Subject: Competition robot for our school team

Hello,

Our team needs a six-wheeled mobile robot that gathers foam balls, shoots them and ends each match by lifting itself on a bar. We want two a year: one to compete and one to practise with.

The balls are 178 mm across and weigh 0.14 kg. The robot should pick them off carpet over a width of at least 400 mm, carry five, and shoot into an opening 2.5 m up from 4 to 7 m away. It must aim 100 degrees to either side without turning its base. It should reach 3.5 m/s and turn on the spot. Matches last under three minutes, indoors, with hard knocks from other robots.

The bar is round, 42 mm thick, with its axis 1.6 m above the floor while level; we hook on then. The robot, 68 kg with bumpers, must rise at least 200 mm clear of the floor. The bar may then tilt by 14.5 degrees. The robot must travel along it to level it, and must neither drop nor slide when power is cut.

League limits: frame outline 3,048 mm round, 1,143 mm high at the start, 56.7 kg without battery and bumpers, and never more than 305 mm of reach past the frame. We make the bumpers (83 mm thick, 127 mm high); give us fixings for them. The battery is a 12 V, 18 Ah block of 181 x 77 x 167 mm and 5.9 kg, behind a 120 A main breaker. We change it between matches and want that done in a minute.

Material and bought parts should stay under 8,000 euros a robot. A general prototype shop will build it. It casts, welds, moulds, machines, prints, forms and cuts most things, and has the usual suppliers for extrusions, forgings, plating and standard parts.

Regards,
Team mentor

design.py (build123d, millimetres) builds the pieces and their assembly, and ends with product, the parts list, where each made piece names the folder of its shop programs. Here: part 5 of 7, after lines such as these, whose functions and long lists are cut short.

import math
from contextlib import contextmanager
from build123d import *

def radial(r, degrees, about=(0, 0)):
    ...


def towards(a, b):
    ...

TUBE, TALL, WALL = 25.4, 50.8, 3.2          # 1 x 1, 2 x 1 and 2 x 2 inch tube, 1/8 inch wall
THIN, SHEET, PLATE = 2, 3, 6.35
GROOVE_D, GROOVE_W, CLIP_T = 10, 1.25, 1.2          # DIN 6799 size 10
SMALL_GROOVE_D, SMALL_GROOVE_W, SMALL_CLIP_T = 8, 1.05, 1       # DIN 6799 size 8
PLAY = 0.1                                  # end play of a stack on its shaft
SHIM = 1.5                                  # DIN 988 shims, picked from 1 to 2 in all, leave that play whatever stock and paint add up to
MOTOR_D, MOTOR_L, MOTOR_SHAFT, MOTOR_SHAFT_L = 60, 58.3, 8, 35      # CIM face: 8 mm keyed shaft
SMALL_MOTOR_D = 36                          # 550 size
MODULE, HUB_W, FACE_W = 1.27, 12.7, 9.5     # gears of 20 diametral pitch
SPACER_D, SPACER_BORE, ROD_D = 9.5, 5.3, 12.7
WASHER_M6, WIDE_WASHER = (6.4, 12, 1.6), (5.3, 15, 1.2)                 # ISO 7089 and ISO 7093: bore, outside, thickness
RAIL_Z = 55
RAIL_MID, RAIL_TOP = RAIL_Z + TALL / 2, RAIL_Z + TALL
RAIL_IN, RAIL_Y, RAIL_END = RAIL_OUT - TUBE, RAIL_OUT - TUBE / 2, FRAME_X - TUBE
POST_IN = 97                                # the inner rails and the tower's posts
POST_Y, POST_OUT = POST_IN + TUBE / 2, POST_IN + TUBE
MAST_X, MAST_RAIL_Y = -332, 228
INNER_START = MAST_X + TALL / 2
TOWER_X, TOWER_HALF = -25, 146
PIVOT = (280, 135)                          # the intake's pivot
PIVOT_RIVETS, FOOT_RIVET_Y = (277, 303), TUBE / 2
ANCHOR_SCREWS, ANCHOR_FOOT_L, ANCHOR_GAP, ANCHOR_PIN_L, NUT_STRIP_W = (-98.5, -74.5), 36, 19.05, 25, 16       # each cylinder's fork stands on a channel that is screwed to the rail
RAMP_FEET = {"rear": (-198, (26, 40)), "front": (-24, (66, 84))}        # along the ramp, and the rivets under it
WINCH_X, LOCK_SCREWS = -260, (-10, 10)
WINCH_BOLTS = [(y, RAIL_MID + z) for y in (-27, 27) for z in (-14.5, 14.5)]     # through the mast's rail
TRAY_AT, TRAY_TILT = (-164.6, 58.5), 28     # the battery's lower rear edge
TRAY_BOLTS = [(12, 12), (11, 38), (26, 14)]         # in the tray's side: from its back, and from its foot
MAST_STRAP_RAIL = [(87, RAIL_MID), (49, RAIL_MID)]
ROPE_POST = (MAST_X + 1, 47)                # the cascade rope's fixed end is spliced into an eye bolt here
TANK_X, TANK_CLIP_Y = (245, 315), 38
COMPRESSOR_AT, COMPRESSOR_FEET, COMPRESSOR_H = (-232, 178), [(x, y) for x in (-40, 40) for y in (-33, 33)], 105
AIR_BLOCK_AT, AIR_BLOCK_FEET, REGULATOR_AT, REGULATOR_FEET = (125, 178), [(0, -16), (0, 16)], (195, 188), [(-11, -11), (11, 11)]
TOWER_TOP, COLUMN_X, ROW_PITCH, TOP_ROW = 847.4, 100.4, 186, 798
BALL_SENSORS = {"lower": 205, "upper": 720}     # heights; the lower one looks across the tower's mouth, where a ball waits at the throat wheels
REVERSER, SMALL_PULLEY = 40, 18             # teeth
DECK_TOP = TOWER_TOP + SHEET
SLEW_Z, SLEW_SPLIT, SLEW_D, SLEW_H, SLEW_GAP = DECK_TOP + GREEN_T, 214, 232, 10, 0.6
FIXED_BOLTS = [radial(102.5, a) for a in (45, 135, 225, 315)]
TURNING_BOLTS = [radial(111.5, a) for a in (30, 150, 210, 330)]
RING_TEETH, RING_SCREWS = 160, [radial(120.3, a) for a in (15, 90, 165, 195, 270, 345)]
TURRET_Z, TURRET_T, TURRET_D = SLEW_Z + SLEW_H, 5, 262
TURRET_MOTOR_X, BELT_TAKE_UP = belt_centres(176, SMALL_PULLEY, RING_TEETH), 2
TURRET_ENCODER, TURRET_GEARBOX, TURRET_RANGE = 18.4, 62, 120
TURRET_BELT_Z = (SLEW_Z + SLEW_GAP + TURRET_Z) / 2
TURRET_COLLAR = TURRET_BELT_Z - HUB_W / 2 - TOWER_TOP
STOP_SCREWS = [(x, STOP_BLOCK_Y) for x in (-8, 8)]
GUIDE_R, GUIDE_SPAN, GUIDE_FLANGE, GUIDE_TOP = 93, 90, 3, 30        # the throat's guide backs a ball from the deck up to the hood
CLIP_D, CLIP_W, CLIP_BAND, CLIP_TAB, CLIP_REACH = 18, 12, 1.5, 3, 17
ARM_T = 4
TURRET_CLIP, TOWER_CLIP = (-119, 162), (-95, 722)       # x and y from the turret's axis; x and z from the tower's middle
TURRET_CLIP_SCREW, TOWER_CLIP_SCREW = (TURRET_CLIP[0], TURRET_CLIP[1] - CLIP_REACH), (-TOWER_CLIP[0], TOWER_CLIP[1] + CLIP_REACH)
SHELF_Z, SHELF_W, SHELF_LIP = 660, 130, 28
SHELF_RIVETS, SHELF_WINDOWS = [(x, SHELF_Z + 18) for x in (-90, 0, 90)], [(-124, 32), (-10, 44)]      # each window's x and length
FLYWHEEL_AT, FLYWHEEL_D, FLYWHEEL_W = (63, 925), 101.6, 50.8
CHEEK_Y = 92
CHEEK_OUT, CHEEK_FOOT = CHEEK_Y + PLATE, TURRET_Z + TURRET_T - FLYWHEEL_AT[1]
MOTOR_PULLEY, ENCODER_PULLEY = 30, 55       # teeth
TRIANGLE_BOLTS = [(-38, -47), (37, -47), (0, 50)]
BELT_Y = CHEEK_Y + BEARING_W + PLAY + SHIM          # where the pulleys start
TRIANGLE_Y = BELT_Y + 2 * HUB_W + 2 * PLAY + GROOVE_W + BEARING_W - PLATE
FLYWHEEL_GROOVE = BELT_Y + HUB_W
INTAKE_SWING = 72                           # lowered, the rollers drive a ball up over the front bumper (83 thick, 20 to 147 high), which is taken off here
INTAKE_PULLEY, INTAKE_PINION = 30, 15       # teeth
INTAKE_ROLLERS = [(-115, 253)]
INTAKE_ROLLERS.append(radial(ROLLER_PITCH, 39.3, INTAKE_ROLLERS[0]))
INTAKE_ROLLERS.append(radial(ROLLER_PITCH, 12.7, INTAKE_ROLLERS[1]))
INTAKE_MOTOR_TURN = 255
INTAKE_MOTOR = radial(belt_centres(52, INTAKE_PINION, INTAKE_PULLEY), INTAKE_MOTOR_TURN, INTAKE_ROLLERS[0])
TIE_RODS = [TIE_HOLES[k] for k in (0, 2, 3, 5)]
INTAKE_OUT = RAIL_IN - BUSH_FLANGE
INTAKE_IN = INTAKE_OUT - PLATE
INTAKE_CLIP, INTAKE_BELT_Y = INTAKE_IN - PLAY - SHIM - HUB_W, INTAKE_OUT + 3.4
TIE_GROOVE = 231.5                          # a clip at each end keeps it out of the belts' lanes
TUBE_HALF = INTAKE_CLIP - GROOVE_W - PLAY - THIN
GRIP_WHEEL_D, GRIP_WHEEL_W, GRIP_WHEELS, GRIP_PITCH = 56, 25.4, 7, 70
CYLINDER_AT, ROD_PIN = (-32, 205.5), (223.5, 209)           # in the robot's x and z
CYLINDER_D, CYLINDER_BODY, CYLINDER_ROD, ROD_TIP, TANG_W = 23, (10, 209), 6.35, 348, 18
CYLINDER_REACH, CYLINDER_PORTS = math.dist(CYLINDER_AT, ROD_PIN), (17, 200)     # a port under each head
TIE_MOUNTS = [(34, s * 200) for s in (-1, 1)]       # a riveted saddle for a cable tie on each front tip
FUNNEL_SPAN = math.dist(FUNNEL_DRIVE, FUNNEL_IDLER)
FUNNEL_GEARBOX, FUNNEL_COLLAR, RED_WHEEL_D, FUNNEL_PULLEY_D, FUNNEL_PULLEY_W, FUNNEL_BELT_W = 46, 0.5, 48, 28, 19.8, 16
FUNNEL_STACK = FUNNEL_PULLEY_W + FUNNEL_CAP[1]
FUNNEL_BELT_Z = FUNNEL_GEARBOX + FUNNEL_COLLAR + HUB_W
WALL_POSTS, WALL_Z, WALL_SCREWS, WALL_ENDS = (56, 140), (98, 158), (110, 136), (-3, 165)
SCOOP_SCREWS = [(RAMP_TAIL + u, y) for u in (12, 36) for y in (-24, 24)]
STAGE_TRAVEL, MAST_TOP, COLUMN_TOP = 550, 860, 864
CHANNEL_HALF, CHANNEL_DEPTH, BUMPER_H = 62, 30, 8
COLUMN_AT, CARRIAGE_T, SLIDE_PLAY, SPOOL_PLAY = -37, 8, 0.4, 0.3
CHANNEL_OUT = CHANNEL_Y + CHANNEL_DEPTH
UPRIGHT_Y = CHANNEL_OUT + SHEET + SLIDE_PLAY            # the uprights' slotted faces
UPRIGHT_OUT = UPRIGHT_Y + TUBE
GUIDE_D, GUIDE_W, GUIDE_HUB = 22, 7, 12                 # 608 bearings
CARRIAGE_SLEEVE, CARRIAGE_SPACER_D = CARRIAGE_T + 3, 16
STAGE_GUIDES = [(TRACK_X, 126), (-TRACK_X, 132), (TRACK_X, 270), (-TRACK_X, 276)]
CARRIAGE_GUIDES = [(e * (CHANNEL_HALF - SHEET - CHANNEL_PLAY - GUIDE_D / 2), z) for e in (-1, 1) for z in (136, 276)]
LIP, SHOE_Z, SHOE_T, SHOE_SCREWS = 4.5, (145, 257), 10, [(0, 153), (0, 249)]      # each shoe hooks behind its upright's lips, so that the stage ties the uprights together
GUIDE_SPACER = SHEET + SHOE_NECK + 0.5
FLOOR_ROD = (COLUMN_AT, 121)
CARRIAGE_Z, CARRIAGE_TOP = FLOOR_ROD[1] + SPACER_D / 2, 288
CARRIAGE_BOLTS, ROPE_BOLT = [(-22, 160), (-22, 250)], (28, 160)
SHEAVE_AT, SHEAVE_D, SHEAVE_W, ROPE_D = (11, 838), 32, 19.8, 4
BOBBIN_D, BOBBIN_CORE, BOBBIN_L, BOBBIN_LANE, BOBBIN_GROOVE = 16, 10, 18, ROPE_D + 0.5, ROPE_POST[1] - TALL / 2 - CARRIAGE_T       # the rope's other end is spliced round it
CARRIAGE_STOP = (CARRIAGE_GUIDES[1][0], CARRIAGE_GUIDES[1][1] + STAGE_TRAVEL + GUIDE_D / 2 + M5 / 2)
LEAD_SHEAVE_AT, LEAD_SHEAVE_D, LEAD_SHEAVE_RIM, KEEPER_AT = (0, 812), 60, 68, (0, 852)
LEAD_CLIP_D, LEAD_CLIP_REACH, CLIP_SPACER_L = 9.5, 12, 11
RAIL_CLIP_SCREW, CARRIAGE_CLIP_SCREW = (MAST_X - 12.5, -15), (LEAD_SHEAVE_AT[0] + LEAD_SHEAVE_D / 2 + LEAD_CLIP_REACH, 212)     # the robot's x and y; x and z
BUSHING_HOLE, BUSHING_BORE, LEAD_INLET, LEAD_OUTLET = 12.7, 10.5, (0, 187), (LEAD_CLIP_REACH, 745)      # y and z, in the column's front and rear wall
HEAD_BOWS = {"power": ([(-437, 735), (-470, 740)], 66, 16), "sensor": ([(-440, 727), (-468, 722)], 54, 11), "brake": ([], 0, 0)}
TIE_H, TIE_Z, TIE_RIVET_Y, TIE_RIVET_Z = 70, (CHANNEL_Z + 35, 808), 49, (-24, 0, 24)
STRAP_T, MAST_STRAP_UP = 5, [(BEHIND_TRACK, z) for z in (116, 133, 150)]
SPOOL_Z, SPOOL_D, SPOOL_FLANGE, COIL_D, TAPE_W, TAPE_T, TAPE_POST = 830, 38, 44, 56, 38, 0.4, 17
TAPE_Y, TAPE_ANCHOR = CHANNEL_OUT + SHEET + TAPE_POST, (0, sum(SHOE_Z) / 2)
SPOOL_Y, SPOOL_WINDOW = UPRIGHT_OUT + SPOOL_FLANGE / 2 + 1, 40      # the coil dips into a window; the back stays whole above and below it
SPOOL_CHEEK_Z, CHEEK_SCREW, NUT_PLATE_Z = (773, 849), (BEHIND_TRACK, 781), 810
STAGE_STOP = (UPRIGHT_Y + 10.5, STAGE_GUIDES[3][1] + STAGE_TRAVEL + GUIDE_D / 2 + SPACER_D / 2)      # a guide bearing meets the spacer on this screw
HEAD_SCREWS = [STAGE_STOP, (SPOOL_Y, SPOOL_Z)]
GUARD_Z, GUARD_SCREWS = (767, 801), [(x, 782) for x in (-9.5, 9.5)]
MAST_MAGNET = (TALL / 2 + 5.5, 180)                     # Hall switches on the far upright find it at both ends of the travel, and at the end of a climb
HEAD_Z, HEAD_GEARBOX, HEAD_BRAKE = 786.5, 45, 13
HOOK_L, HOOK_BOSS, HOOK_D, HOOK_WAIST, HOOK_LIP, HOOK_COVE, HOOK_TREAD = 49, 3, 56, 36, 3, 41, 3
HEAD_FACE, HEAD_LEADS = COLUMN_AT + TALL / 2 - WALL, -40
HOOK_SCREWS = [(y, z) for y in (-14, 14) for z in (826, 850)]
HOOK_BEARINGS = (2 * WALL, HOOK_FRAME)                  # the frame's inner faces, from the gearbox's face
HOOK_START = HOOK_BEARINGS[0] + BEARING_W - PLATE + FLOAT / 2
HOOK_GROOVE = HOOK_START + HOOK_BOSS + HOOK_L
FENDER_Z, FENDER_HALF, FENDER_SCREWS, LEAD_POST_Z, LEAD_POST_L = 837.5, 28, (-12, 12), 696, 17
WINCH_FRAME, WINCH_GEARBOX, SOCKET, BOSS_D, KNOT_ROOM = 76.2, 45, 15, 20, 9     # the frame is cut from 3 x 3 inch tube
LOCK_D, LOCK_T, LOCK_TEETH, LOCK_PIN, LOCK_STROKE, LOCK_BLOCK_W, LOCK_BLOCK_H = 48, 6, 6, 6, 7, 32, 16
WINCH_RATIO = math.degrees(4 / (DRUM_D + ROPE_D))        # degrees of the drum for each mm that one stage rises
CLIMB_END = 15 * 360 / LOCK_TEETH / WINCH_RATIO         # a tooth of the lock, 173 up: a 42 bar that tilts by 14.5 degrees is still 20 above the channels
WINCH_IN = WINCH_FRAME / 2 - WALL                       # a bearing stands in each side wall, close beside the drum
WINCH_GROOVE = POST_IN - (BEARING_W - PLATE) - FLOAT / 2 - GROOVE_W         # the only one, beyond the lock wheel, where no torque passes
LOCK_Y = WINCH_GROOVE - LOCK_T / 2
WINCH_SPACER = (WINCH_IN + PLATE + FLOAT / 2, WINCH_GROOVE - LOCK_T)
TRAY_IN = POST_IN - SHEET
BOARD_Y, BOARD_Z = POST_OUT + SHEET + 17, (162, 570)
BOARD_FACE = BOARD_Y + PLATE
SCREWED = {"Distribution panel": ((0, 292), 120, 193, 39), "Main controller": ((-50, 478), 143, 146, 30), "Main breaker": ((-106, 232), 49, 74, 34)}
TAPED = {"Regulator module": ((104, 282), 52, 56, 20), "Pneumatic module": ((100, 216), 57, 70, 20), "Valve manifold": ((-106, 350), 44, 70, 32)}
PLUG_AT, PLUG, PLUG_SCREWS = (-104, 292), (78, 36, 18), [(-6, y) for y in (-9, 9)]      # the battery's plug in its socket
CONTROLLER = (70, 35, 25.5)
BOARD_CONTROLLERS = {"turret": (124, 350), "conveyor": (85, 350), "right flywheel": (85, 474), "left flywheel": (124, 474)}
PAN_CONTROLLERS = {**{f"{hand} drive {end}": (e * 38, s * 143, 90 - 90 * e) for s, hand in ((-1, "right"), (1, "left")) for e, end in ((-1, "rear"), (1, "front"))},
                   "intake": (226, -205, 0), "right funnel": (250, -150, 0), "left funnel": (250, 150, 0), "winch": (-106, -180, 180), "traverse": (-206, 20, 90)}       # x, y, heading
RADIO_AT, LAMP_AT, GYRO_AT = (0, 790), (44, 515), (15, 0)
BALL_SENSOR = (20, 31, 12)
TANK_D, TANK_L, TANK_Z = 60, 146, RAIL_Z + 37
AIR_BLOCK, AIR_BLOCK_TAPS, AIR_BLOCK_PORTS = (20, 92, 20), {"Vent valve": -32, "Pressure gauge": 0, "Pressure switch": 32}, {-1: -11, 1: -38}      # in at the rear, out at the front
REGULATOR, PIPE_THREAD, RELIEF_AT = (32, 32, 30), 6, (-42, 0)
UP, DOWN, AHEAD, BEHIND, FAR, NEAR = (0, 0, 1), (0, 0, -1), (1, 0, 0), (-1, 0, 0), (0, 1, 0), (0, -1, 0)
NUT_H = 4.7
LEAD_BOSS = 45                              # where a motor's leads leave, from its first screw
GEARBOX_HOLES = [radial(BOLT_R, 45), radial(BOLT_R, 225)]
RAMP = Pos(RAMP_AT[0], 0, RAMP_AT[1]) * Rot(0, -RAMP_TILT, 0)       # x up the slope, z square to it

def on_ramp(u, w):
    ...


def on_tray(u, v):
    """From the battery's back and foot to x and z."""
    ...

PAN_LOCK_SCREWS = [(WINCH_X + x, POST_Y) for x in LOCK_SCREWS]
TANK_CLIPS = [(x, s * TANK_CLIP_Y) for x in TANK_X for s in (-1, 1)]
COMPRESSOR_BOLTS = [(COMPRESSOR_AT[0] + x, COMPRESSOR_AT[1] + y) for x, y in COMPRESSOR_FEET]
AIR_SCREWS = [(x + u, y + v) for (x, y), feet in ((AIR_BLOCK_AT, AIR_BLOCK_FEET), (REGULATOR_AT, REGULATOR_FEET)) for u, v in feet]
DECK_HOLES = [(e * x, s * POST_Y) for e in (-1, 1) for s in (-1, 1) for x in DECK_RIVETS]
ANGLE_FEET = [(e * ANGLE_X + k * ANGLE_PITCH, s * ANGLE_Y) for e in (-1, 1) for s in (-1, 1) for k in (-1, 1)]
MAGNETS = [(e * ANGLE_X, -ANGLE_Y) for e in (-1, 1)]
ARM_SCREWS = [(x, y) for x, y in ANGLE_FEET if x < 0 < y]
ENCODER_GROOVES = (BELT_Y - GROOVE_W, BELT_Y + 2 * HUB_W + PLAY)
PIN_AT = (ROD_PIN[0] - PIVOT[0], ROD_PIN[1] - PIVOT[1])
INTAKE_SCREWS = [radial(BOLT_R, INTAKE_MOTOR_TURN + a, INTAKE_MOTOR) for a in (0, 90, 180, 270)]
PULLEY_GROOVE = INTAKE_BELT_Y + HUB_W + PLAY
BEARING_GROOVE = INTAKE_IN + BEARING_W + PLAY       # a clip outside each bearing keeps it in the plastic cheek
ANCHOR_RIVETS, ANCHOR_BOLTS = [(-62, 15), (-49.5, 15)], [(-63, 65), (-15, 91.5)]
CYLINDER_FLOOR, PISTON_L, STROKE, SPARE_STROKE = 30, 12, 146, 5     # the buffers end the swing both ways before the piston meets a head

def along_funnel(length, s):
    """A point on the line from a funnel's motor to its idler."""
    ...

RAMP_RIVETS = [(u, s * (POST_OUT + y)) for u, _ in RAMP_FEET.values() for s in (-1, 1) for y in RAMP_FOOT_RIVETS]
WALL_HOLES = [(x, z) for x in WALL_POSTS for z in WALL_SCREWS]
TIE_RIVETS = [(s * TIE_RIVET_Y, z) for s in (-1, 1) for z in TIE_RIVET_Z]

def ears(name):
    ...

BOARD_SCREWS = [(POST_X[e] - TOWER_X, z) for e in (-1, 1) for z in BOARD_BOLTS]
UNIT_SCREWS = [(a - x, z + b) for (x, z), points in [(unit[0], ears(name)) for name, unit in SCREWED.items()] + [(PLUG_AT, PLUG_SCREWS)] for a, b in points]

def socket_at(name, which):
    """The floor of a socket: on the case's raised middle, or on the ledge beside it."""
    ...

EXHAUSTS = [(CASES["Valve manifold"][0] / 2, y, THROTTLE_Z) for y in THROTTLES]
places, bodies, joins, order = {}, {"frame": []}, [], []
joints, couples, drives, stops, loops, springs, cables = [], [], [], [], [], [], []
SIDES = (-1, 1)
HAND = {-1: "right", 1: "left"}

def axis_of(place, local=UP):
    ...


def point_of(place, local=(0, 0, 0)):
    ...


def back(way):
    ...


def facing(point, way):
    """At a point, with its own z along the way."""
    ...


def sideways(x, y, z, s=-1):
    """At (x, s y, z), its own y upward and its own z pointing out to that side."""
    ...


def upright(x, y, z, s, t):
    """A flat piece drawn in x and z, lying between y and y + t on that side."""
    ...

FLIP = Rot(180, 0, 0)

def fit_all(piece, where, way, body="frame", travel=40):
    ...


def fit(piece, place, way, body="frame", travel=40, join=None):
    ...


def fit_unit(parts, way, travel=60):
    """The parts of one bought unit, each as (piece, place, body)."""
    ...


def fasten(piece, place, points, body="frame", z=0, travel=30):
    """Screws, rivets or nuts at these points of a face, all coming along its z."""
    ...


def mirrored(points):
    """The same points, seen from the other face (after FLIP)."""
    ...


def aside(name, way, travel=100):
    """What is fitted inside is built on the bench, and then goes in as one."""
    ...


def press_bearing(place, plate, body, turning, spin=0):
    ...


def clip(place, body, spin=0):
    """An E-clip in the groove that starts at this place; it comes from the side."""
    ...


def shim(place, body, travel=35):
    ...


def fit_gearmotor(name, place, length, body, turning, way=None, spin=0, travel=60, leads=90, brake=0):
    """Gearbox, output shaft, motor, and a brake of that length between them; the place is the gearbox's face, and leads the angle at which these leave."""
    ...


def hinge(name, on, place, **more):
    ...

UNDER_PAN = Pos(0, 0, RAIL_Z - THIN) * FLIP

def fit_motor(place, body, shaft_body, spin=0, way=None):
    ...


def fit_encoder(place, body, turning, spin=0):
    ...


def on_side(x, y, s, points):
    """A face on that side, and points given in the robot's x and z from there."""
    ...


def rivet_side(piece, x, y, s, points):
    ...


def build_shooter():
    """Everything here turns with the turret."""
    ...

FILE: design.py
def build_turret():
    deck_at, pinion_at = Pos(TOWER_X, 0, TOWER_TOP), Pos(TOWER_X + TURRET_MOTOR_X, 0, TOWER_TOP)
    slew, top = Pos(TOWER_X, 0, SLEW_Z), Pos(TOWER_X, 0, TURRET_Z + TURRET_T)
    with aside("deck", UP):
        deck = fit("Deck", deck_at, UP)
        fit("Stop block", Pos(TOWER_X, 0, DECK_TOP), UP)
        fasten("Button screw M5x16", deck_at * FLIP, mirrored(STOP_SCREWS))
        fit("Fixed ring", Pos(TOWER_X, 0, DECK_TOP), UP)
        fit_unit([("Slewing inner ring", slew, "frame"), ("Slewing outer ring", slew, "turret")], UP)
        fasten("Button screw M4x16", deck_at * FLIP, mirrored(FIXED_BOLTS))
        below = pinion_at * Pos(0, 0, -TURRET_ENCODER)
        unit = fit_unit([("Turret encoder", pinion_at, "frame"), ("Turret output", pinion_at, "turret pinion"), ("Turret gearbox", below, "frame"),
                         ("Turret motor", below * Pos(0, 0, -TURRET_GEARBOX) * Rot(0, 0, 180), "frame")], DOWN)
        fasten("Button screw M5x12", pinion_at, GEARBOX_HOLES, z=SHEET)
    fasten("Rivet short", deck_at, DECK_HOLES, z=SHEET)
    pinion = fit("Turret pinion", pinion_at * Pos(0, 0, TURRET_COLLAR), UP, "turret pinion")
    clip(pinion_at * Pos(0, 0, TURRET_COLLAR + HUB_W + PLAY), "turret pinion", 180)
    for e, magnet in zip((-1, 1), MAGNETS):
        fit("Limit switch", Pos(TOWER_X, 0, DECK_TOP) * Rot(0, 0, towards((0, 0), magnet) + e * TURRET_RANGE) * Pos(math.hypot(*magnet), 0), UP, join=(deck, "glue"))
    with aside("turret plate", UP):
        ring = fit("Turret pulley", slew, UP, "turret")
        plate = fit("Turret plate", top * Pos(0, 0, -TURRET_T), UP, "turret")
        fasten("Tapping screw", top, RING_SCREWS, "turret")
        for magnet in MAGNETS:
            fit("Magnet", top * Pos(*magnet, -TURRET_T), UP, "turret", join=(plate, "glue"))
    fasten("Button screw M4x12", top, TURNING_BOLTS[::3], "turret")
    fit("Throat guide", top, UP, "turret")
    fasten("Button screw M4x16", top, TURNING_BOLTS[1:3], "turret", GUIDE_FLANGE)
    band = fit("Turret belt", Pos(TOWER_X, 0, TURRET_BELT_Z), "wound")
    hinge("turret", "frame", slew, range=[-TURRET_RANGE, TURRET_RANGE])
    hinge("turret pinion", "frame", pinion_at)
    couples.append({"follows": "turret pinion", "drive": "turret", "between": [pinion, ring], "belt": band})
    # 0.97 N m stall, 11,000 rpm, through 50 : 1 and 160 : 18; the current limit holds the belt's pull to 240 N
    drives.append({"joint": "turret", "by": [unit[2], unit[1]], "rated": 20, "peak": 30, "speed": 148})

    with aside("shooter", UP):
        cheeks, motors, pulleys = build_shooter()
    fasten("Button screw M5x8", top, [p for p in ANGLE_FEET if p not in ARM_SCREWS], "turret", WALL, 12)
    arm = top * Pos(0, 0, WALL + ARM_T)
    fit("Clip arm", top * Pos(0, 0, WALL), FAR, "turret")
    fasten("Button screw M5x12", arm, ARM_SCREWS, "turret", travel=16)
    fit("Cable clip", arm * Pos(*TURRET_CLIP), UP, "turret")
    fasten("Button screw M4x8", arm, [TURRET_CLIP_SCREW], "turret", CLIP_TAB)
    for s in SIDES:
        at = sideways(FLYWHEEL_AT[0], 0, FLYWHEEL_AT[1], s)
        shim(at * Pos(0, 0, BELT_Y - SHIM), "flywheel")
        small = fit("Pulley 18T", at * Pos(0, 0, BELT_Y), (0, s, 0), "flywheel")
        clip(at * Pos(0, 0, FLYWHEEL_GROOVE), "flywheel", -90)
        band = fit("Flywheel belt", sideways(FLYWHEEL_AT[0], -s * (BELT_Y + HUB_W / 2), FLYWHEEL_AT[1]), "wound", "turret")
        couples.append({"follows": f"{HAND[s]} flywheel rotor", "drive": "flywheel", "between": [pulleys[s], small], "belt": band})
    # two motors, geared up 30 : 18; the first is named for both
    drives.append({"joint": "flywheel", "by": motors[-1], "rated": 0.9, "peak": 3, "speed": round(5676 * 6 * MOTOR_PULLEY / SMALL_PULLEY)})

    at, body = sideways(TOWER_X, 0, FLYWHEEL_AT[1]), "speed encoder"
    press_bearing(at * Pos(0, 0, CHEEK_Y), cheeks[-1], "turret", body)
    with aside("encoder pulley", NEAR):
        fit("Encoder shaft", at, NEAR, body)
        clip(at * Pos(0, 0, ENCODER_GROOVES[0]), body)
        big = fit("Encoder pulley", at * Pos(0, 0, BELT_Y), NEAR, body, 60)
        clip(at * Pos(0, 0, ENCODER_GROOVES[1]), body)
    band = fit("Encoder belt", at * Pos(0, 0, BELT_Y + 1.5 * HUB_W), "wound", "turret")
    fasten("Bracket spacer", at, TRIANGLE_BOLTS, "turret", CHEEK_OUT, 40)
    with aside("encoder bracket", NEAR):
        press_bearing(at * Pos(0, 0, TRIANGLE_Y + PLATE) * FLIP, fit("Encoder bracket", at * Pos(0, 0, TRIANGLE_Y), NEAR, "turret"), "turret", body)
    fasten("Cap screw M5x45", at, TRIANGLE_BOLTS, "turret", TRIANGLE_Y + PLATE, 50)
    fit_encoder(at * Pos(0, 0, TRIANGLE_Y + PLATE), "turret", body)
    hinge(body, "turret", at * Pos(0, 0, CHEEK_OUT), axis=FAR)
    couples.append({"follows": body, "drive": "right flywheel rotor", "between": [big, pulleys[-1]], "belt": band})


def build_funnel():
    under = RAMP * Pos(0, 0, -SHEET) * FLIP
    with aside("funnel", axis_of(RAMP), 150):
        fit("Ramp", RAMP * Pos(0, 0, -SHEET), UP)
        for which, (u, _) in RAMP_FEET.items():
            fit_all(f"{which.capitalize()} ramp foot", [under * Pos(u, -s * POST_OUT) * Rot(0, 0, 90 + 90 * s) for s in SIDES], axis_of(under))
        fasten("Rivet thin", RAMP, RAMP_RIVETS)
        fasten("Tie mount", RAMP, TIE_MOUNTS)
        fasten("Rivet thin", RAMP, TIE_MOUNTS, z=SHEET)
        fit("Scoop", RAMP, axis_of(RAMP))
        fasten("Tapping screw", under, mirrored(SCOOP_SCREWS))
        for s in SIDES:
            body, idler, up = f"{HAND[s]} funnel", f"{HAND[s]} funnel idler", axis_of(RAMP)
            drive, end = along_funnel(0, s), along_funnel(FUNNEL_SPAN, s)
            face, line = RAMP * Pos(*drive, FUNNEL_GEARBOX), RAMP * Pos(*drive) * Rot(0, 0, towards(drive, end))
            unit = fit_gearmotor("Funnel", face, FUNNEL_GEARBOX, "frame", body, up)
            fasten("Button screw M5x12", under, mirrored([(drive[0] + a, drive[1] + b) for a, b in GEARBOX_HOLES]), travel=55)
            fit("Funnel wheel", face * Pos(0, 0, FUNNEL_COLLAR), up, body)
            driver = fit("Funnel pulley", RAMP * Pos(*drive, FUNNEL_BELT_Z), up, body)
            clip(RAMP * Pos(*drive, FUNNEL_BELT_Z + FUNNEL_STACK + PLAY), body)
            fit("Idler post", RAMP * Pos(*end), up)
            fasten("Button screw M6x12", under, mirrored([end]))
            follower = fit("Funnel idler", RAMP * Pos(*end, FUNNEL_BELT_Z), up, idler)
            fit("Long shoulder screw", RAMP * Pos(*end, FUNNEL_BELT_Z - PLAY), up)
            band = fit("Funnel belt", line * Pos(0, 0, FUNNEL_BELT_Z + FUNNEL_PULLEY_W / 2), "wound")
            posts = [along_funnel(x, s) for x in WALL_POSTS]
            fasten("Post washer", RAMP, posts, travel=10)
            fit_all("Wall post", [line * Pos(x, 0, SHEET) * Rot(0, 0, 90) for x in WALL_POSTS], up)
            fasten("Post washer", under, mirrored(posts))
            fasten("Button screw M5x20", under, mirrored(posts), z=SHEET)
            wall = line * Rot(90, 0, 0) * Pos(0, 0, ROD_D / 2 if s < 0 else -ROD_D / 2 - SHEET)
            fit("Funnel wall", wall, axis_of(line, (0, s, 0)))
            fasten("Button screw M4x12", wall * Pos(0, 0, SHEET) if s < 0 else wall * FLIP, WALL_HOLES if s < 0 else mirrored(WALL_HOLES))
            hinge(body, "frame", face)
            hinge(idler, "frame", RAMP * Pos(*end, FUNNEL_BELT_Z))
            couples.append({"follows": idler, "drive": body, "between": [follower, driver], "belt": band})
            # 11,000 rpm through 10 : 1 at most; the left belt is run slower, so that two balls abreast roll round each other
            drives.append({"joint": body, "by": unit[:2], "rated": 1.5, "peak": 8, "speed": 5900 if s < 0 else 2300})
    for s in SIDES:
        rivet_side("Rivet short", 0, POST_OUT + SHEET, s, [on_ramp(u, -SHEET - w) for u, below in RAMP_FEET.values() for w in below])


def build_anchor(s):
    middle, out = sideways(CYLINDER_AT[0], -s * RAIL_Y, RAIL_TOP), ANCHOR_GAP / 2 + SHEET

    def outside(points, side):
        return on_side(CYLINDER_AT[0], side * s * RAIL_Y + out, side, [(x, RAIL_TOP + z) for x, z in points])

    for side in SIDES:
        fit("Cylinder bracket", upright(CYLINDER_AT[0], side * s * RAIL_Y + ANCHOR_GAP / 2, RAIL_TOP, side, SHEET), UP)
        fasten("Steel rivet short", *outside(ANCHOR_RIVETS, side), travel=15)
    fit_all("Anchor spacer", [middle * Pos(*p, -ANCHOR_GAP / 2) for p in ANCHOR_BOLTS], UP)
    fasten("Button screw M5x35", *outside(ANCHOR_BOLTS, s), travel=40)
    fasten("Lock nut M5", *outside(ANCHOR_BOLTS, -s), travel=15)


def build_intake():
    def at(point, y, s=-1):
        return sideways(PIVOT[0] + point[0], y, PIVOT[1] + point[1], s)

    def outside(points, s):
        return on_side(PIVOT[0], INTAKE_OUT, s, [(x, z + PIVOT[1]) for x, z in points])

    for s in SIDES:
        fit(f"{HAND[s].capitalize()} pivot bracket", Pos(PIVOT[0], s * RAIL_IN, RAIL_TOP), UP)
        fasten("Rivet short", Pos(0, s * RAIL_Y, RAIL_TOP + SHEET), [(x, 0) for x in PIVOT_RIVETS])
        build_anchor(s)
    names, links = ["intake rollers", "middle roller", "outer roller"], {}

    def fit_cheek(s):
        out = (0, s, 0)
        with aside(f"{HAND[s]} intake cheek", out):
            cheek = fit("Intake cheek", upright(PIVOT[0], INTAKE_IN, PIVOT[1], s, PLATE), out, "intake")
            for point, body in zip(INTAKE_ROLLERS, names):
                press_bearing(at(point, INTAKE_IN, s), cheek, "intake", body)
            for point in ((0, 0), PIN_AT):
                fit("Bush", at(point, INTAKE_IN, s), out, "intake", join=(cheek, "press"))

    with aside("intake", UP, 120):
        fit_cheek(-1)
        fit_all("Tie rod", [at(p, -INTAKE_IN) for p in TIE_RODS], FAR, "intake")
        fasten("Button screw M5x16", *outside(TIE_RODS, -1), "intake")
        fit_all("Tie tube", [at(p, 0) for p in TIE_RODS], FAR, "intake", 520)
        fit_all("Small E-clip", [at(p, TIE_GROOVE + (SMALL_GROOVE_W - SMALL_CLIP_T) / 2, s) * Rot(0, 0, -90) for p in TIE_RODS for s in SIDES], UP, "intake", 14)
        for k, (point, body) in enumerate(zip(INTAKE_ROLLERS, names)):
            with aside(body, FAR):
                if k < 2:
                    barrel = fit("Roller tube", at(point, 0), UP, body)
                    fit("Roller sleeve", at(point, 0), NEAR, body, 480, (barrel, "press"))
                    for s in SIDES:
                        fit("Roller plug", at(point, TUBE_HALF + THIN, s) * FLIP, (0, s, 0), body, join=(barrel, "glue"))
                shaft = fit("Intake shaft" if k else "Intake drive shaft", at(point, 0), NEAR, body, 540)
                if k == 2:
                    for n in range(GRIP_WHEELS):
                        fit("Grip wheel", at(point, (n - GRIP_WHEELS // 2) * GRIP_PITCH), NEAR, body, 500 - n * GRIP_PITCH, (shaft, "press"))
                for s in SIDES:
                    clip(at(point, INTAKE_CLIP - GROOVE_W, s), body)
                    links[k, s] = fit("Short spacer" if (k, s) in ((0, -1), (2, 1)) else "Pulley 18T", at(point, INTAKE_CLIP, s), (0, s, 0), body, 50)
                    shim(at(point, INTAKE_CLIP + HUB_W, s), body)
            hinge(body, "intake", at(point, 0), axis=FAR)
        for k, s in ((0, 1), (1, -1)):
            band = fit("Roller belt", at(INTAKE_ROLLERS[k], -s * (INTAKE_CLIP + HUB_W / 2)) * Rot(0, 0, towards(*INTAKE_ROLLERS[k:k + 2])), "wound", "intake")
            couples.append({"follows": names[k + 1], "drive": names[k], "between": [links[k + 1, s], links[k, s]], "belt": band})
        fit_cheek(1)
        fasten("Button screw M5x16", *outside(TIE_RODS, 1), "intake")
        for s in SIDES:
            for point, body in zip(INTAKE_ROLLERS, names):
                if (body, s) != (names[0], -1):         # there the pulley keeps the bearing
                    clip(at(point, BEARING_GROOVE, s), body)
        face, rotor = at(INTAKE_MOTOR, INTAKE_IN) * Rot(0, 0, INTAKE_MOTOR_TURN), "intake rotor"
        motor = fit_motor(face, "intake", rotor)
        fasten("Motor screw", *outside(INTAKE_SCREWS, -1), "intake")
        small = fit("Intake pinion", face * Pos(0, 0, INTAKE_BELT_Y - INTAKE_IN), NEAR, rotor, join=(motor[1], "glue"))
        big = fit("Intake pulley", at(INTAKE_ROLLERS[0], INTAKE_BELT_Y), NEAR, names[0])
        clip(at(INTAKE_ROLLERS[0], PULLEY_GROOVE), names[0])
        band = fit("Intake belt", at(INTAKE_MOTOR, INTAKE_BELT_Y + HUB_W / 2) * Rot(0, 0, towards(INTAKE_MOTOR, INTAKE_ROLLERS[0])), "wound", "intake")
    hinge(rotor, "intake", face, axis=FAR)
    couples.append({"follows": rotor, "drive": names[0], "between": [small, big], "belt": band})
    drives.append({"joint": names[0], "by": motor, "rated": 1.5, "peak": 5, "speed": round(5676 * 6 * INTAKE_PINION / INTAKE_PULLEY)})
    hinge("intake", "frame", at((0, 0), 0), axis=FAR, range=[0, INTAKE_SWING])
    stops.extend({"joint": "intake", "at": angle, "between": ["Intake cheek-1", buffer]} for angle, buffer in ((0, "Stow buffer-1"), (INTAKE_SWING, "Buffer-1")))

    for s in SIDES:
        out, barrel, rod = (0, s, 0), f"{HAND[s]} cylinder", f"{HAND[s]} piston"
        fit("Short shoulder screw", at((0, 0), RAIL_IN, s) * FLIP, back(out), travel=25)
        fit("Lock nut M6", at((0, 0), RAIL_IN + SHEET, s), out, travel=15)
        eye = sideways(CYLINDER_AT[0], -s * RAIL_Y, CYLINDER_AT[1]) * Rot(0, 0, towards(CYLINDER_AT, ROD_PIN))
        along = eye * Rot(0, 90, 0)
        with aside(barrel, [(0, 0, 30), (0, 100 * s, 0)]):
            unit = fit_unit([("Cylinder barrel", along, barrel), ("Cylinder rod", along, rod)], UP)
            fit("Rod block", eye * Pos(CYLINDER_REACH, 0), axis_of(along), rod, 130)
            fit("Set screw", sideways(ROD_PIN[0], RAIL_Y + CYLINDER_ROD / 2 + 8, ROD_PIN[1], s), out, rod)
        fork = sideways(CYLINDER_AT[0], RAIL_Y, CYLINDER_AT[1], s)
        fit("Anchor pin", fork * Pos(0, 0, ANCHOR_GAP / 2 + SHEET - ANCHOR_PIN_L), out)
        for piece, under in (("Washer M6", SHEET), ("Lock nut M6", SHEET + WASHER_M6[2])):
            fit(piece, fork * FLIP * Pos(0, 0, ANCHOR_GAP / 2 + under), back(out), travel=15)
        fit("Rod pin", at(PIN_AT, RAIL_IN, s) * FLIP, back(out), rod, 25)
        hinge(barrel, "frame", eye, axis=FAR)
        joints.append({"name": rod, "type": "slide", "on": barrel, "moves": rod, "at": point_of(along, (0, 0, CYLINDER_BODY[1])), "axis": axis_of(along), "range": [-SPARE_STROKE, STROKE - SPARE_STROKE]})
        loops.append({"between": [rod, "intake"], "at": point_of(at(PIN_AT, RAIL_IN, s)), "axis": FAR})
    # two pistons of 19 mm at 4.1 bar, on an arm of 74 to 93 mm; the left one is named for both
    drives.append({"joint": "intake", "by": unit, "rated": 15, "peak": 19, "speed": 120})


def endways(x, e):
    """A face that looks along x, with its own x along e y and its own y upward."""
    return Plane((x, 0, 0), (0, e, 0), (e, 0, 0)).location


def flat_across(x, e, s, t):
    """A flat piece drawn in y and z, on the face at x that looks along e, on side s."""
    return endways(x, e) if e == s else endways(x + e * t, -e)


def build_mast_foot():
    with aside("mast foot", UP):
        fit("Mast rail", Pos(MAST_X, 0, RAIL_MID), UP)
        for s in SIDES:
            fit("Upright", Pos(MAST_X, 0, 0) * Rot(0, 0, 90 - 90 * s), UP)
            for e in (-1, 1):
                x = MAST_X + e * TALL / 2
                fit("Mast strap", flat_across(x, e, s, STRAP_T), (e, 0, 0))
                fasten("Steel rivet long", endways(x, e), [(e * s * y, z) for y, z in MAST_STRAP_UP + MAST_STRAP_RAIL], z=STRAP_T)
        with aside("winch frame", AHEAD):
            frame = fit("Winch frame", Pos(), UP)
            for s in SIDES:
                press_bearing(sideways(WINCH_X, WINCH_IN + PLATE, RAIL_MID, s) * FLIP, frame, "frame", "winch")
        fasten("Cap screw M5x65", endways(MAST_X - TALL / 2, -1), WINCH_BOLTS, travel=75)
        fasten("Lock nut M5", endways(INNER_START + WALL, 1), WINCH_BOLTS, travel=12)


def build_winch():
    axis = sideways(WINCH_X, 0, RAIL_MID, 1)
    with aside("right inner rail", UP):
        fit("Inner rail", Pos(0, -POST_Y, RAIL_MID), UP)
        unit = fit_gearmotor("Winch", axis * Pos(0, 0, -POST_OUT) * Rot(0, 0, 90), WINCH_GEARBOX, "frame", "winch", spin=-90)
        fasten("Cap screw M5x35", axis, [(-x, z) for x, z in GEARBOX_HOLES], z=-POST_IN, travel=45)
    fit("Drum", axis, UP, "winch", 80)
    fit("Winch shaft", axis, FAR, "winch", 200)
    for piece, y in zip(("Winch spacer", "Lock wheel"), WINCH_SPACER):
        fit(piece, axis * Pos(0, 0, y), FAR, "winch", 70)
    clip(axis * Pos(0, 0, WINCH_GROOVE), "winch", -90)
    with aside("left inner rail", [(0, 15, 0), (0, 0, 100)]):
        rail = fit("Inner rail", Pos(0, POST_Y, RAIL_MID), UP)
        press_bearing(axis * Pos(0, 0, POST_IN + PLATE) * FLIP, rail, "frame", "winch")
    hinge("winch", "frame", axis)
    couples.append({"follows": "winch", "drive": "second stage", "ratio": WINCH_RATIO, "cable": True})
    # 0.9 N m at 40 A through 20 : 1 gives 16 N m on a drum of 44 mm; the rope moves twice as far as the first stage.
    drives.append({"joint": "mast", "by": unit[:2], "rated": 1450, "peak": 3600, "speed": 325, "brake": True})


def build_lock():
    at = Pos(WINCH_X, LOCK_Y, RAIL_TOP + LOCK_BLOCK_H)
    fit("Lock block", at * Pos(0, 0, -LOCK_BLOCK_H), UP)
    fasten("Cap screw M5x65", UNDER_PAN, mirrored(PAN_LOCK_SCREWS), travel=70)
    lock = fit_unit([("Lock cylinder", at, "frame"), ("Lock pin", at, "lock")], UP)
    joints.append({"name": "lock", "type": "slide", "on": "frame", "moves": "lock", "at": point_of(at), "axis": DOWN, "range": [0, LOCK_STROKE]})
    # its spring drops the pin with 8 N; air lifts it with 25 N more, once the winch has taken the load off it
    drives.append({"joint": "lock", "by": lock, "rated": 8, "peak": 25, "speed": 70})


def fit_lead_clip(place, screw, body, way, travel=40):
    """A clip on a spacer; the place lies under its screw, with the loop out along its y."""
    fit("Clip spacer", place, way, body, travel)
    fit("Lead clip", place * Pos(0, LEAD_CLIP_REACH, CLIP_SPACER_L), way, body, travel)
    fit(screw, place * Pos(0, 0, CLIP_SPACER_L + CLIP_TAB), axis_of(place), body, 65)


def build_column():
    body = "second stage"
    column = fit("Column", Pos(MAST_X + COLUMN_AT, 0, 0), UP, body)
    rear = endways(MAST_X + COLUMN_AT - TALL / 2, -1)
    front = endways(MAST_X + HEAD_FACE, 1)
    inside = endways(MAST_X + COLUMN_AT - TALL / 2 + WALL, 1) * Pos(0, LEAD_POST_Z) * Rot(0, 0, -90)
    fit_lead_clip(inside, "Button screw M5x25", body, UP, COLUMN_TOP + 20 - LEAD_POST_Z)
    fit("Lead post", rear * Pos(0, LEAD_POST_Z), BEHIND, body)
    for at in (front * Pos(*LEAD_INLET), rear * Pos(-LEAD_OUTLET[0], LEAD_OUTLET[1], -WALL)):
        fit("Lead bushing", at, axis_of(at), body, 20, (column, "snap"))
    fit("Fender", Pos(MAST_X + COLUMN_AT - TALL / 2 - TUBE / 2, 0, FENDER_Z), BEHIND, body)
    fasten("Button screw M5x16", rear, [(y, FENDER_Z) for y in FENDER_SCREWS], body, WALL, 45)
    for y in FENDER_SCREWS:                 # the nuts go down the column from its top
        fit("Lock nut M5", rear * Pos(y, FENDER_Z, -WALL) * FLIP, [(15, 0, 0), (0, 0, COLUMN_TOP + 20 - FENDER_Z)], body)
    face = front * Pos(0, HEAD_Z)
    with aside("hook frame", AHEAD):
        frame = fit("Hook frame", Pos(MAST_X + HEAD_FACE + WALL, 0, 0), UP, body)
        for place in (face * Pos(0, 0, HOOK_BEARINGS[0] - PLATE), face * Pos(0, 0, HOOK_BEARINGS[1] + PLATE) * FLIP):
            press_bearing(place, frame, body, "traverse")
    fasten("Button screw M5x16", front, HOOK_SCREWS, body, 2 * WALL, 80)
    for y, z in sorted(HOOK_SCREWS, key=lambda p: p[1]):
        fit("Lock nut M5", front * Pos(y, z) * FLIP, [(-20, 0, 0), (0, 0, COLUMN_TOP + 20 - z)], body)
    unit = fit_gearmotor("Traverse", face, HEAD_GEARBOX, body, "traverse", travel=140, leads=HEAD_LEADS, brake=HEAD_BRAKE)
    fasten("Cap screw M5x12", face, GEARBOX_HOLES, body, WALL, 80)
    with aside("hook roller", DOWN):
        at = face * Pos(0, 0, HOOK_START + HOOK_BOSS)
        core = fit("Hook roller", at, UP, "traverse")
        fit("Hook tread", at, "poured", "traverse", join=(core, "overmould"))       # it is moulded on its core
    fit("Hook shaft", face, AHEAD, "traverse", 100)
    clip(face * Pos(0, 0, HOOK_GROOVE), "traverse")
    hinge("traverse", body, face)
    # the brake's 0.3 N m are 10.5 at the roller; the robot on a bar that tilts by 14.5 degrees asks 3
    drives.append({"joint": "traverse", "by": unit[:2], "rated": 10, "peak": 60, "speed": round(5676 * 6 / 35), "brake": True})
    build_carriage(body)


def build_carriage(body):
    """Each axle clamps bearings, sleeves and spacers; only the M5 bolts bear on the plates, through wide washers."""
    middle, y, washer = sideways(MAST_X, 0, 0), TALL / 2 + CARRIAGE_T, WIDE_WASHER[2]
    for x, z in CARRIAGE_GUIDES[1::-1]:
        fit("Column spacer", middle * Pos(x, z, WALL - TALL / 2), DOWN, body, z + 20 - CARRIAGE_Z)
    for s in SIDES:
        fit("Carriage plate", upright(MAST_X, TALL / 2, 0, s, CARRIAGE_T), (0, s, 0), body)
    fit_all("Carriage spacer", [middle * Pos(*p, -TALL / 2) for p in CARRIAGE_GUIDES[2:]], AHEAD, body)
    for s in SIDES:
        face, points = on_side(MAST_X, TALL / 2, s, CARRIAGE_GUIDES)
        fasten("Carriage sleeve", face, points, body)
        fasten("Guide bearing", face, points, body, CARRIAGE_SLEEVE)
        fasten("Wide washer", *on_side(MAST_X, y, s, CARRIAGE_BOLTS), body)
    for s, axle, bolt, travel in ((-1, "Cap screw M8x100", "Cap screw M5x80", 110), (1, "Lock nut M8", "Lock nut M5", 30)):
        fasten(axle, *on_side(MAST_X, TALL / 2 + CARRIAGE_SLEEVE + GUIDE_W, s, CARRIAGE_GUIDES), body, travel=travel)
        fasten(bolt, *on_side(MAST_X, y + washer, s, CARRIAGE_BOLTS), body, travel=travel)
    fasten("Rope bobbin", *on_side(MAST_X, y, 1, [ROPE_BOLT]), body)
    fasten("Button screw M5x35", *on_side(MAST_X, y + BOBBIN_L, 1, [ROPE_BOLT]), body, travel=45)
    for piece, under in (("Wide washer", 0), ("Lock nut M5", washer)):
        fasten(piece, *on_side(MAST_X, -TALL / 2, -1, [ROPE_BOLT]), body, under, 20)
    fit_lead_clip(middle * Pos(*CARRIAGE_CLIP_SCREW, y) * Rot(0, 0, 90), "Button screw M5x30", body, NEAR)
    fasten("Lock nut M5", *on_side(MAST_X, -TALL / 2, 1, [CARRIAGE_CLIP_SCREW]), body, travel=20)


def build_channel(s):
    body, out = "mast", (0, s, 0)
    with aside(f"{HAND[s]} channel", out):
        channel = fit(f"{HAND[s].capitalize()} stage channel", Pos(MAST_X, 0, 0) * Rot(0, 0, 90 - 90 * s), UP, body)
        fit("Slide pad", upright(MAST_X, CHANNEL_OUT, 0, s, SHEET), out, body)
        face, points = on_side(MAST_X, CHANNEL_OUT, s, STAGE_GUIDES)
        fit("Shoe", face * Pos(0, 0, SHEET), out, body)
        fasten("Button screw M5x25", face, SHOE_SCREWS, body, SHEET + SHOE_T)
        fasten("Guide spacer", face, points, body)
        fasten("Guide bearing", face, points, body, GUIDE_SPACER)
        fasten("Button screw M8x30", face, points, body, GUIDE_SPACER + GUIDE_W, 40)
        fasten("Lock nut M8", *on_side(MAST_X, SHEET - CHANNEL_OUT, -s, STAGE_GUIDES), body)
        fasten("Tape post", face, [TAPE_ANCHOR], body, SHEET)
        tape = fit("Spring tape", face * Pos(0, 0, SHEET + TAPE_POST), out, body)
        fasten("Button screw M5x30", face, [TAPE_ANCHOR], body, SHEET + TAPE_POST + TAPE_T, 40)
        sheave, (x, z) = ("Sheave", SHEAVE_AT) if s > 0 else ("Lead sheave", LEAD_SHEAVE_AT)
        web = sideways(MAST_X + x, SHEET - CHANNEL_OUT, z, -s)
        fit(sheave, web * Pos(0, 0, PLAY), back(out), body)
        fit("Long shoulder screw", web, back(out), body)
        fit("Lock nut M6", web * Pos(0, 0, -SHEET) * FLIP, out, body)
        if s > 0:
            fasten("Button screw M5x25", *on_side(MAST_X, CHANNEL_OUT, s, [CARRIAGE_STOP]), body, travel=40)
            fit("Magnet", sideways(MAST_X + MAST_MAGNET[0], CHANNEL_OUT, MAST_MAGNET[1], s), out, body, join=(channel, "glue"))
        else:                               # a post over the sheave keeps the leads in their grooves
            for piece, under in (("Tape post", 0), ("Button screw M5x30", TAPE_POST)):
                fasten(piece, *on_side(MAST_X, SHEET - CHANNEL_OUT, -s, [KEEPER_AT]), body, under, 40)
            fasten("Lock nut M5", face, [KEEPER_AT], body)
        fasten("Lock nut M5", *on_side(MAST_X, SHEET - CHANNEL_OUT, -s, [*SHOE_SCREWS, TAPE_ANCHOR] + [CARRIAGE_STOP] * (s > 0)), body)
    springs.append({"copy": tape, "from": ["frame", (MAST_X, s * (SPOOL_Y - (COIL_D - TAPE_T) / 2), SPOOL_Z)], "to": [body, (MAST_X, s * (TAPE_Y + TAPE_T / 2), TAPE_ANCHOR[1])]})

def build_mast():
    for s in SIDES:
        fit("Bumper pad", Pos(MAST_X, s * (CHANNEL_OUT + 1), RAIL_TOP) * FLIP, UP, join=("Mast rail-1", "glue"))
    fit("Eye bolt", Pos(*ROPE_POST, RAIL_TOP), UP, travel=80)
    at = Pos(*RAIL_CLIP_SCREW, RAIL_TOP) * Rot(0, 0, 90)
    fit("Lead clip", at * Pos(0, LEAD_CLIP_REACH), UP)
    fit("Cap screw M5x65", at * Pos(0, 0, CLIP_TAB), UP, travel=80)
    fasten("Lock nut M5", UNDER_PAN, mirrored([ROPE_POST, RAIL_CLIP_SCREW]))
    with aside("stages", UP, 780):
        build_channel(-1)
        fit("Floor rod", sideways(MAST_X + FLOOR_ROD[0], SHEET - CHANNEL_OUT, FLOOR_ROD[1]), FAR, "mast")
        with aside("column", FAR):
            build_column()
        build_channel(1)
        for s in SIDES:
            fasten("Button screw M5x12", *on_side(MAST_X, CHANNEL_OUT, s, [FLOOR_ROD]), "mast")
        for z in TIE_Z:
            at = endways(MAST_X + CHANNEL_HALF, 1) * Pos(0, z)
            fit("Stage tie", at, AHEAD, "mast")
            fasten("Rivet thin", at, TIE_RIVETS, "mast", SHEET)
    for s in SIDES:
        out, spool = (0, s, 0), facing((MAST_X, s * SPOOL_Y, SPOOL_Z), AHEAD)
        for e in (-1, 1):
            x = MAST_X + e * TALL / 2
            fit("Spool cheek", flat_across(x, e, s, THIN), out)
            fasten("Button screw M3x5", endways(x, e), [(e * s * CHEEK_SCREW[0], CHEEK_SCREW[1])], z=THIN, travel=20)
        with aside(f"{HAND[s]} spring", out):
            fit("Spring coil", spool, out)
            for half in (spool, spool * FLIP):
                fit("Spool half", half, axis_of(half))
            fit("Spool axle", spool * Pos(0, 0, -TALL / 2), AHEAD, travel=60)
        fit("Upright spacer", facing((MAST_X - TALL / 2 + WALL, s * STAGE_STOP[0], STAGE_STOP[1]), AHEAD), [(0, 4 * s, 0), (0, 0, 60)])
        fit("Nut plate", flat_across(MAST_X + TALL / 2 + THIN, 1, s, PLATE), AHEAD)
        fasten("Cap screw M5x60", endways(MAST_X - TALL / 2 - THIN, -1), [(-s * y, z) for y, z in HEAD_SCREWS], travel=70)
        fit("Spring guard", upright(MAST_X, UPRIGHT_OUT, 0, s, THIN), out)
        fasten("Button screw M3x5", *on_side(MAST_X, UPRIGHT_OUT + THIN, s, GUARD_SCREWS))
    (*_, (x, z)), there, home = HEAD_BOWS["sensor"]
    fit("Sensor plug", Pos(x, (there + home) / 2, z), BEHIND, "second stage")
    for rise in (0, STAGE_TRAVEL, CLIMB_END):
        fit("Limit switch", endways(MAST_X + TALL / 2, 1) * Pos(UPRIGHT_Y + 5, MAST_MAGNET[1] + rise), AHEAD, join=("Upright-2", "glue"))
    for name, on, x in (("mast", "frame", MAST_X), ("second stage", "mast", MAST_X + COLUMN_AT)):
        joints.append({"name": name, "type": "slide", "on": on, "moves": name, "at": (x, 0, 200), "axis": UP, "range": [0, STAGE_TRAVEL]})
    couples.append({"follows": "second stage", "drive": "mast", "ratio": 1, "cable": True})


TRAY = sideways(TRAY_AT[0], 0, TRAY_AT[1]) * Rot(0, 0, TRAY_TILT)


def on_board(x, z):
    return sideways(TOWER_X + x, BOARD_FACE, z, 1)


def build_floor(pan):
    """What stands on the belly pan."""
    for n, x in enumerate(TANK_X):
        with aside(f"tank {n + 1}", UP):
            tank = fit("Air tank", sideways(x, 0, TANK_Z), UP)
            for s in SIDES:
                fit("Tank clip", Pos(x, s * TANK_CLIP_Y, RAIL_Z), (0, s, 0), travel=55, join=(tank, "clamp"))
    fit("Compressor", Pos(*COMPRESSOR_AT, RAIL_Z), UP)
    for piece, at, size, taps in (("Air block", AIR_BLOCK_AT, AIR_BLOCK, AIR_BLOCK_TAPS), ("Air regulator", REGULATOR_AT, REGULATOR, {"Pressure gauge": 0})):
        with aside(piece.lower(), UP):
            fit(piece, Pos(*at, RAIL_Z), UP)
            for fitting, y in taps.items():
                fit(fitting, Pos(at[0], at[1] + y, RAIL_Z + size[2]), UP)
    fasten("Button screw M4x8", UNDER_PAN, mirrored(TANK_CLIPS + COMPRESSOR_BOLTS + AIR_SCREWS))
    for x, y, turn in PAN_CONTROLLERS.values():
        fit("Motor controller", Pos(x, y, RAIL_Z) * Rot(0, 0, turn), UP, join=(pan, "glue"))
    fit("Gyro", Pos(*GYRO_AT, RAIL_Z), UP, join=(pan, "glue"))
    tray = fit("Battery tray", TRAY, UP, travel=80)
    for s in SIDES:
        rivet_side("Steel rivet short", 0, -TRAY_IN, -s, [on_tray(*p) for p in TRAY_BOLTS])
    fit("Battery", TRAY, axis_of(TRAY, AHEAD), travel=80)
    for piece in ("Battery strap", "Battery top strap"):
        fit(piece, TRAY, "threaded", join=(tray, "tie"))


def build_electrics(panels):
    fit("Ball sensor", sideways(TOWER_X + TOWER_HALF + BALL_SENSOR[0] / 2, POST_IN, BALL_SENSORS["lower"], 1), FAR, join=("Front post-2", "glue"))
    fit("Ball sensor", sideways(TOWER_X, POST_OUT + SHEET, BALL_SENSORS["upper"], 1), FAR, join=(panels["upper panel"], "glue"))
    fit("Radio", sideways(TOWER_X + RADIO_AT[0], POST_OUT + SHEET, RADIO_AT[1], 1), FAR, join=(panels["upper panel"], "glue"))
    face = sideways(TOWER_X, POST_OUT, 0, 1)
    fasten("Board standoff", face, BOARD_SCREWS, z=NUT_H, travel=40)
    with aside("electrics", [(0, 30, 0), (0, 0, 6), (-560, 0, 0)]):
        board = fit("Electrics board", sideways(TOWER_X, BOARD_Y, 0, 1), FAR)
        for piece, (at, *_) in SCREWED.items():
            fit(piece, on_board(*at), FAR)
            fasten("Button screw M4x16", on_board(*at), ears(piece), z=4, travel=50)
        fit("Battery plug", on_board(*PLUG_AT), FAR)
        fasten("Button screw M4x30", on_board(*PLUG_AT), PLUG_SCREWS, z=PLUG[2], travel=40)
        fasten("Lock nut M4", sideways(TOWER_X, BOARD_Y, 0, 1) * FLIP, mirrored(UNIT_SCREWS), travel=15)
        for piece, at in [(piece, unit[0]) for piece, unit in TAPED.items()] + [("Signal lamp", LAMP_AT)]:
            fit(piece, on_board(*at), FAR, join=(board, "glue"))
        fit_all("Throttle", [places["Valve manifold"][0] * facing(p, AHEAD) for p in EXHAUSTS], BEHIND)
        for at in BOARD_CONTROLLERS.values():
            fit("Motor controller", on_board(*at) * Rot(0, 0, 90), FAR, join=(board, "glue"))
    fasten("Lock nut M5", face, BOARD_SCREWS, z=BOARD_FACE - POST_OUT, travel=40)
    fit("Cable shelf", Pos(TOWER_X, POST_OUT + SHEET, SHELF_Z), FAR)
    fasten("Rivet thin", face, SHELF_RIVETS, z=2 * SHEET)
    fit("Relief valve", Pos(*COMPRESSOR_AT, RAIL_Z) * Pos(*RELIEF_AT, COMPRESSOR_H), UP)


# ================================================================ cables and hoses
# cable ties hold them every 100 mm and beside each plug; these are left off
# each kind: its diameter, and the colours of the wires that lie side by side
MAIN_PLUS, MAIN_MINUS = (8, "red"), (8, "black")                    # 6 AWG
POWER, SUPPLY = (3.6, "red", "black"), (2.2, "red", "black")        # 12 and 18 AWG
PHASES = (7, "black")                       # three 12 AWG leads and the Hall sensors' cable in one sleeve
CAN, SIGNAL, DATA, HOSE = (1.6, "yellow", "green"), (3, "grey"), (4, "blue"), (4, "#f4f4ec")
BEND_RATIO = 3.5


def cable(d, finish, corners, radius):
    """A cable through these corners, each (body, point); every corner is rounded, and one on a sheave adds its own radius."""
    corners = [(body, Vector(p), *own) for k, (body, p, *own) in enumerate(corners) if not k or math.dist(tuple(p), tuple(corners[k - 1][1])) > 0.1]
    legs = [b[1] - a[1] for a, b in zip(corners, corners[1:])]
    through = [(*corners[0], legs[0])]
    for (body, corner, *own), before, after in zip(corners[1:], legs, legs[1:]):
        cut = max([radius, *own]) * math.tan(math.radians(before.get_angle(after)) / 2)
        if cut > 0.5:
            through += [(body, corner + way * cut * leg.normalized(), leg) for way, leg in ((-1, before), (1, after))]
    through.append((*corners[-1], legs[-1]))
    cables.append({"d": d, "finish": finish, "through": [[body, [round(v, 1) for v in p], [round(v, 3) for v in way.normalized()]] for body, p, way in through]})


def port(name, local, way=UP):
    """Where a lead leaves a copy: its body, the point and the way out."""
    piece, number = name.rsplit("-", 1)
    place = places[piece][int(number) - 1]
    return next(body for body in bodies if name in bodies[body]), Vector(point_of(place, local)), Vector(axis_of(place, way))


def wire(kind, start, *course):
    """From one port to another, by ties, each (body, point), and by legs: "y200 z" runs along y to 200, along z until it is level with what follows, and then to it."""
    (d, *colours), (*course, end) = kind, course
    radius = max(BEND_RATIO * d, 8)
    first, last = ([(body, at), (body, at + way * (radius + 4))] for body, at, way in (start, end))
    stations, corners = first + course + last[::-1], []
    for k, station in enumerate(stations):
        if isinstance(station, str):
            for leg in station.split():
                (body, (*at,)), axis = corners[-1], "xyz".index(leg[0])
                at[axis] = float(leg[1:] or tuple(stations[k + 1][1])[axis])
                corners.append((body, Vector(at)))
        else:
            corners.append((station[0], Vector(station[1]), *station[2:]))
    for k, colour in enumerate(colours):
        shift = Vector(1, 1, 1) * 0.73 * d * (k - (len(colours) - 1) / 2)
        shifts = [shift - start[2] * shift.dot(start[2])] + [shift] * (len(corners) - 2) + [shift - end[2] * shift.dot(end[2])]
        cable(d, f"{colour} plastic", [(body, at + by, *own) for (body, at, *own), by in zip(corners, shifts)], radius)


def unit_port(name, which):
    return port(f"{name}-1", socket_at(name, which))


def controller_port(name, which):
    unit = f"Motor controller-{[*PAN_CONTROLLERS, *BOARD_CONTROLLERS].index(name) + 1}"
    return port(unit, (CONTROLLER[0] / 2, 0, 14), AHEAD) if which == "motor" else port(unit, socket_at("Motor controller", which))


def motor_port(name, across=0, slant=0):
    boss = Rot(0, 0, LEAD_BOSS)
    return port(name, point_of(boss, (MOTOR_D / 2 + 5, across, -7)), (*radial(1, LEAD_BOSS + slant), 0))


def small_motor_port(name, angle):
    return port(name, (*radial(SMALL_MOTOR_D / 2, angle), -20), (*radial(1, angle), 0))


def encoder_port(name):
    return port(name, (18, 0, 6), AHEAD)


LOOM = [(4.4, -3.4), (-4.2, 3.6), (0.6, -7), (-2.6, -2.8), (2.6, 2.8)]      # where each of the turret's leads lies in the bundle


def turret_loop(k):
    """Through the turret's clip, down and forward on the shelf, and back through the tower's clip: 600 lie between the clips, and the furthest turn takes 450."""
    (t, out), (x, y), (u, z), middle = LOOM[k], TURRET_CLIP, TOWER_CLIP, CLIP_D / 2 + CLIP_BAND
    top, floor, panel = TURRET_Z + TURRET_T + WALL + ARM_T + middle, SHELF_Z + SHEET + middle, POST_OUT + SHEET + middle
    turret = [(x + 40, y, top), (x - 33, y, top)]
    tower = [(x - 33, y, floor), (50, 220, floor), (50, 220, z + 5), (u + 40, panel, z), (u - 33, panel, z), (u - 31, 149, 630)]
    return [(body, (TOWER_X + a + t, b + out, c + t)) for body, points in (("turret", turret), ("frame", tower)) for a, b, c in points]


def beside(corners, shift):
    """The corners of a lead that keeps its place in a bundle; the shift is square to the first leg."""
    ways = [(b - a).normalized() for a, b in zip(corners, corners[1:])]
    shifted = [corners[0] + shift]
    for corner, before, after in zip(corners[1:], ways, ways[1:] + ways[-1:]):
        shift -= before * shift.dot(before + after) / before.dot(before + after)
        shifted.append(corner + shift)
    return shifted


HEAD_BUNDLE = {"power": (0, 2), "sensor": (0, -2.75), "brake": (-3.1, -1)}      # where each lies in a clip
BRAKE_LEAD = HEAD_BRAKE - 1.6               # from the brake's front face
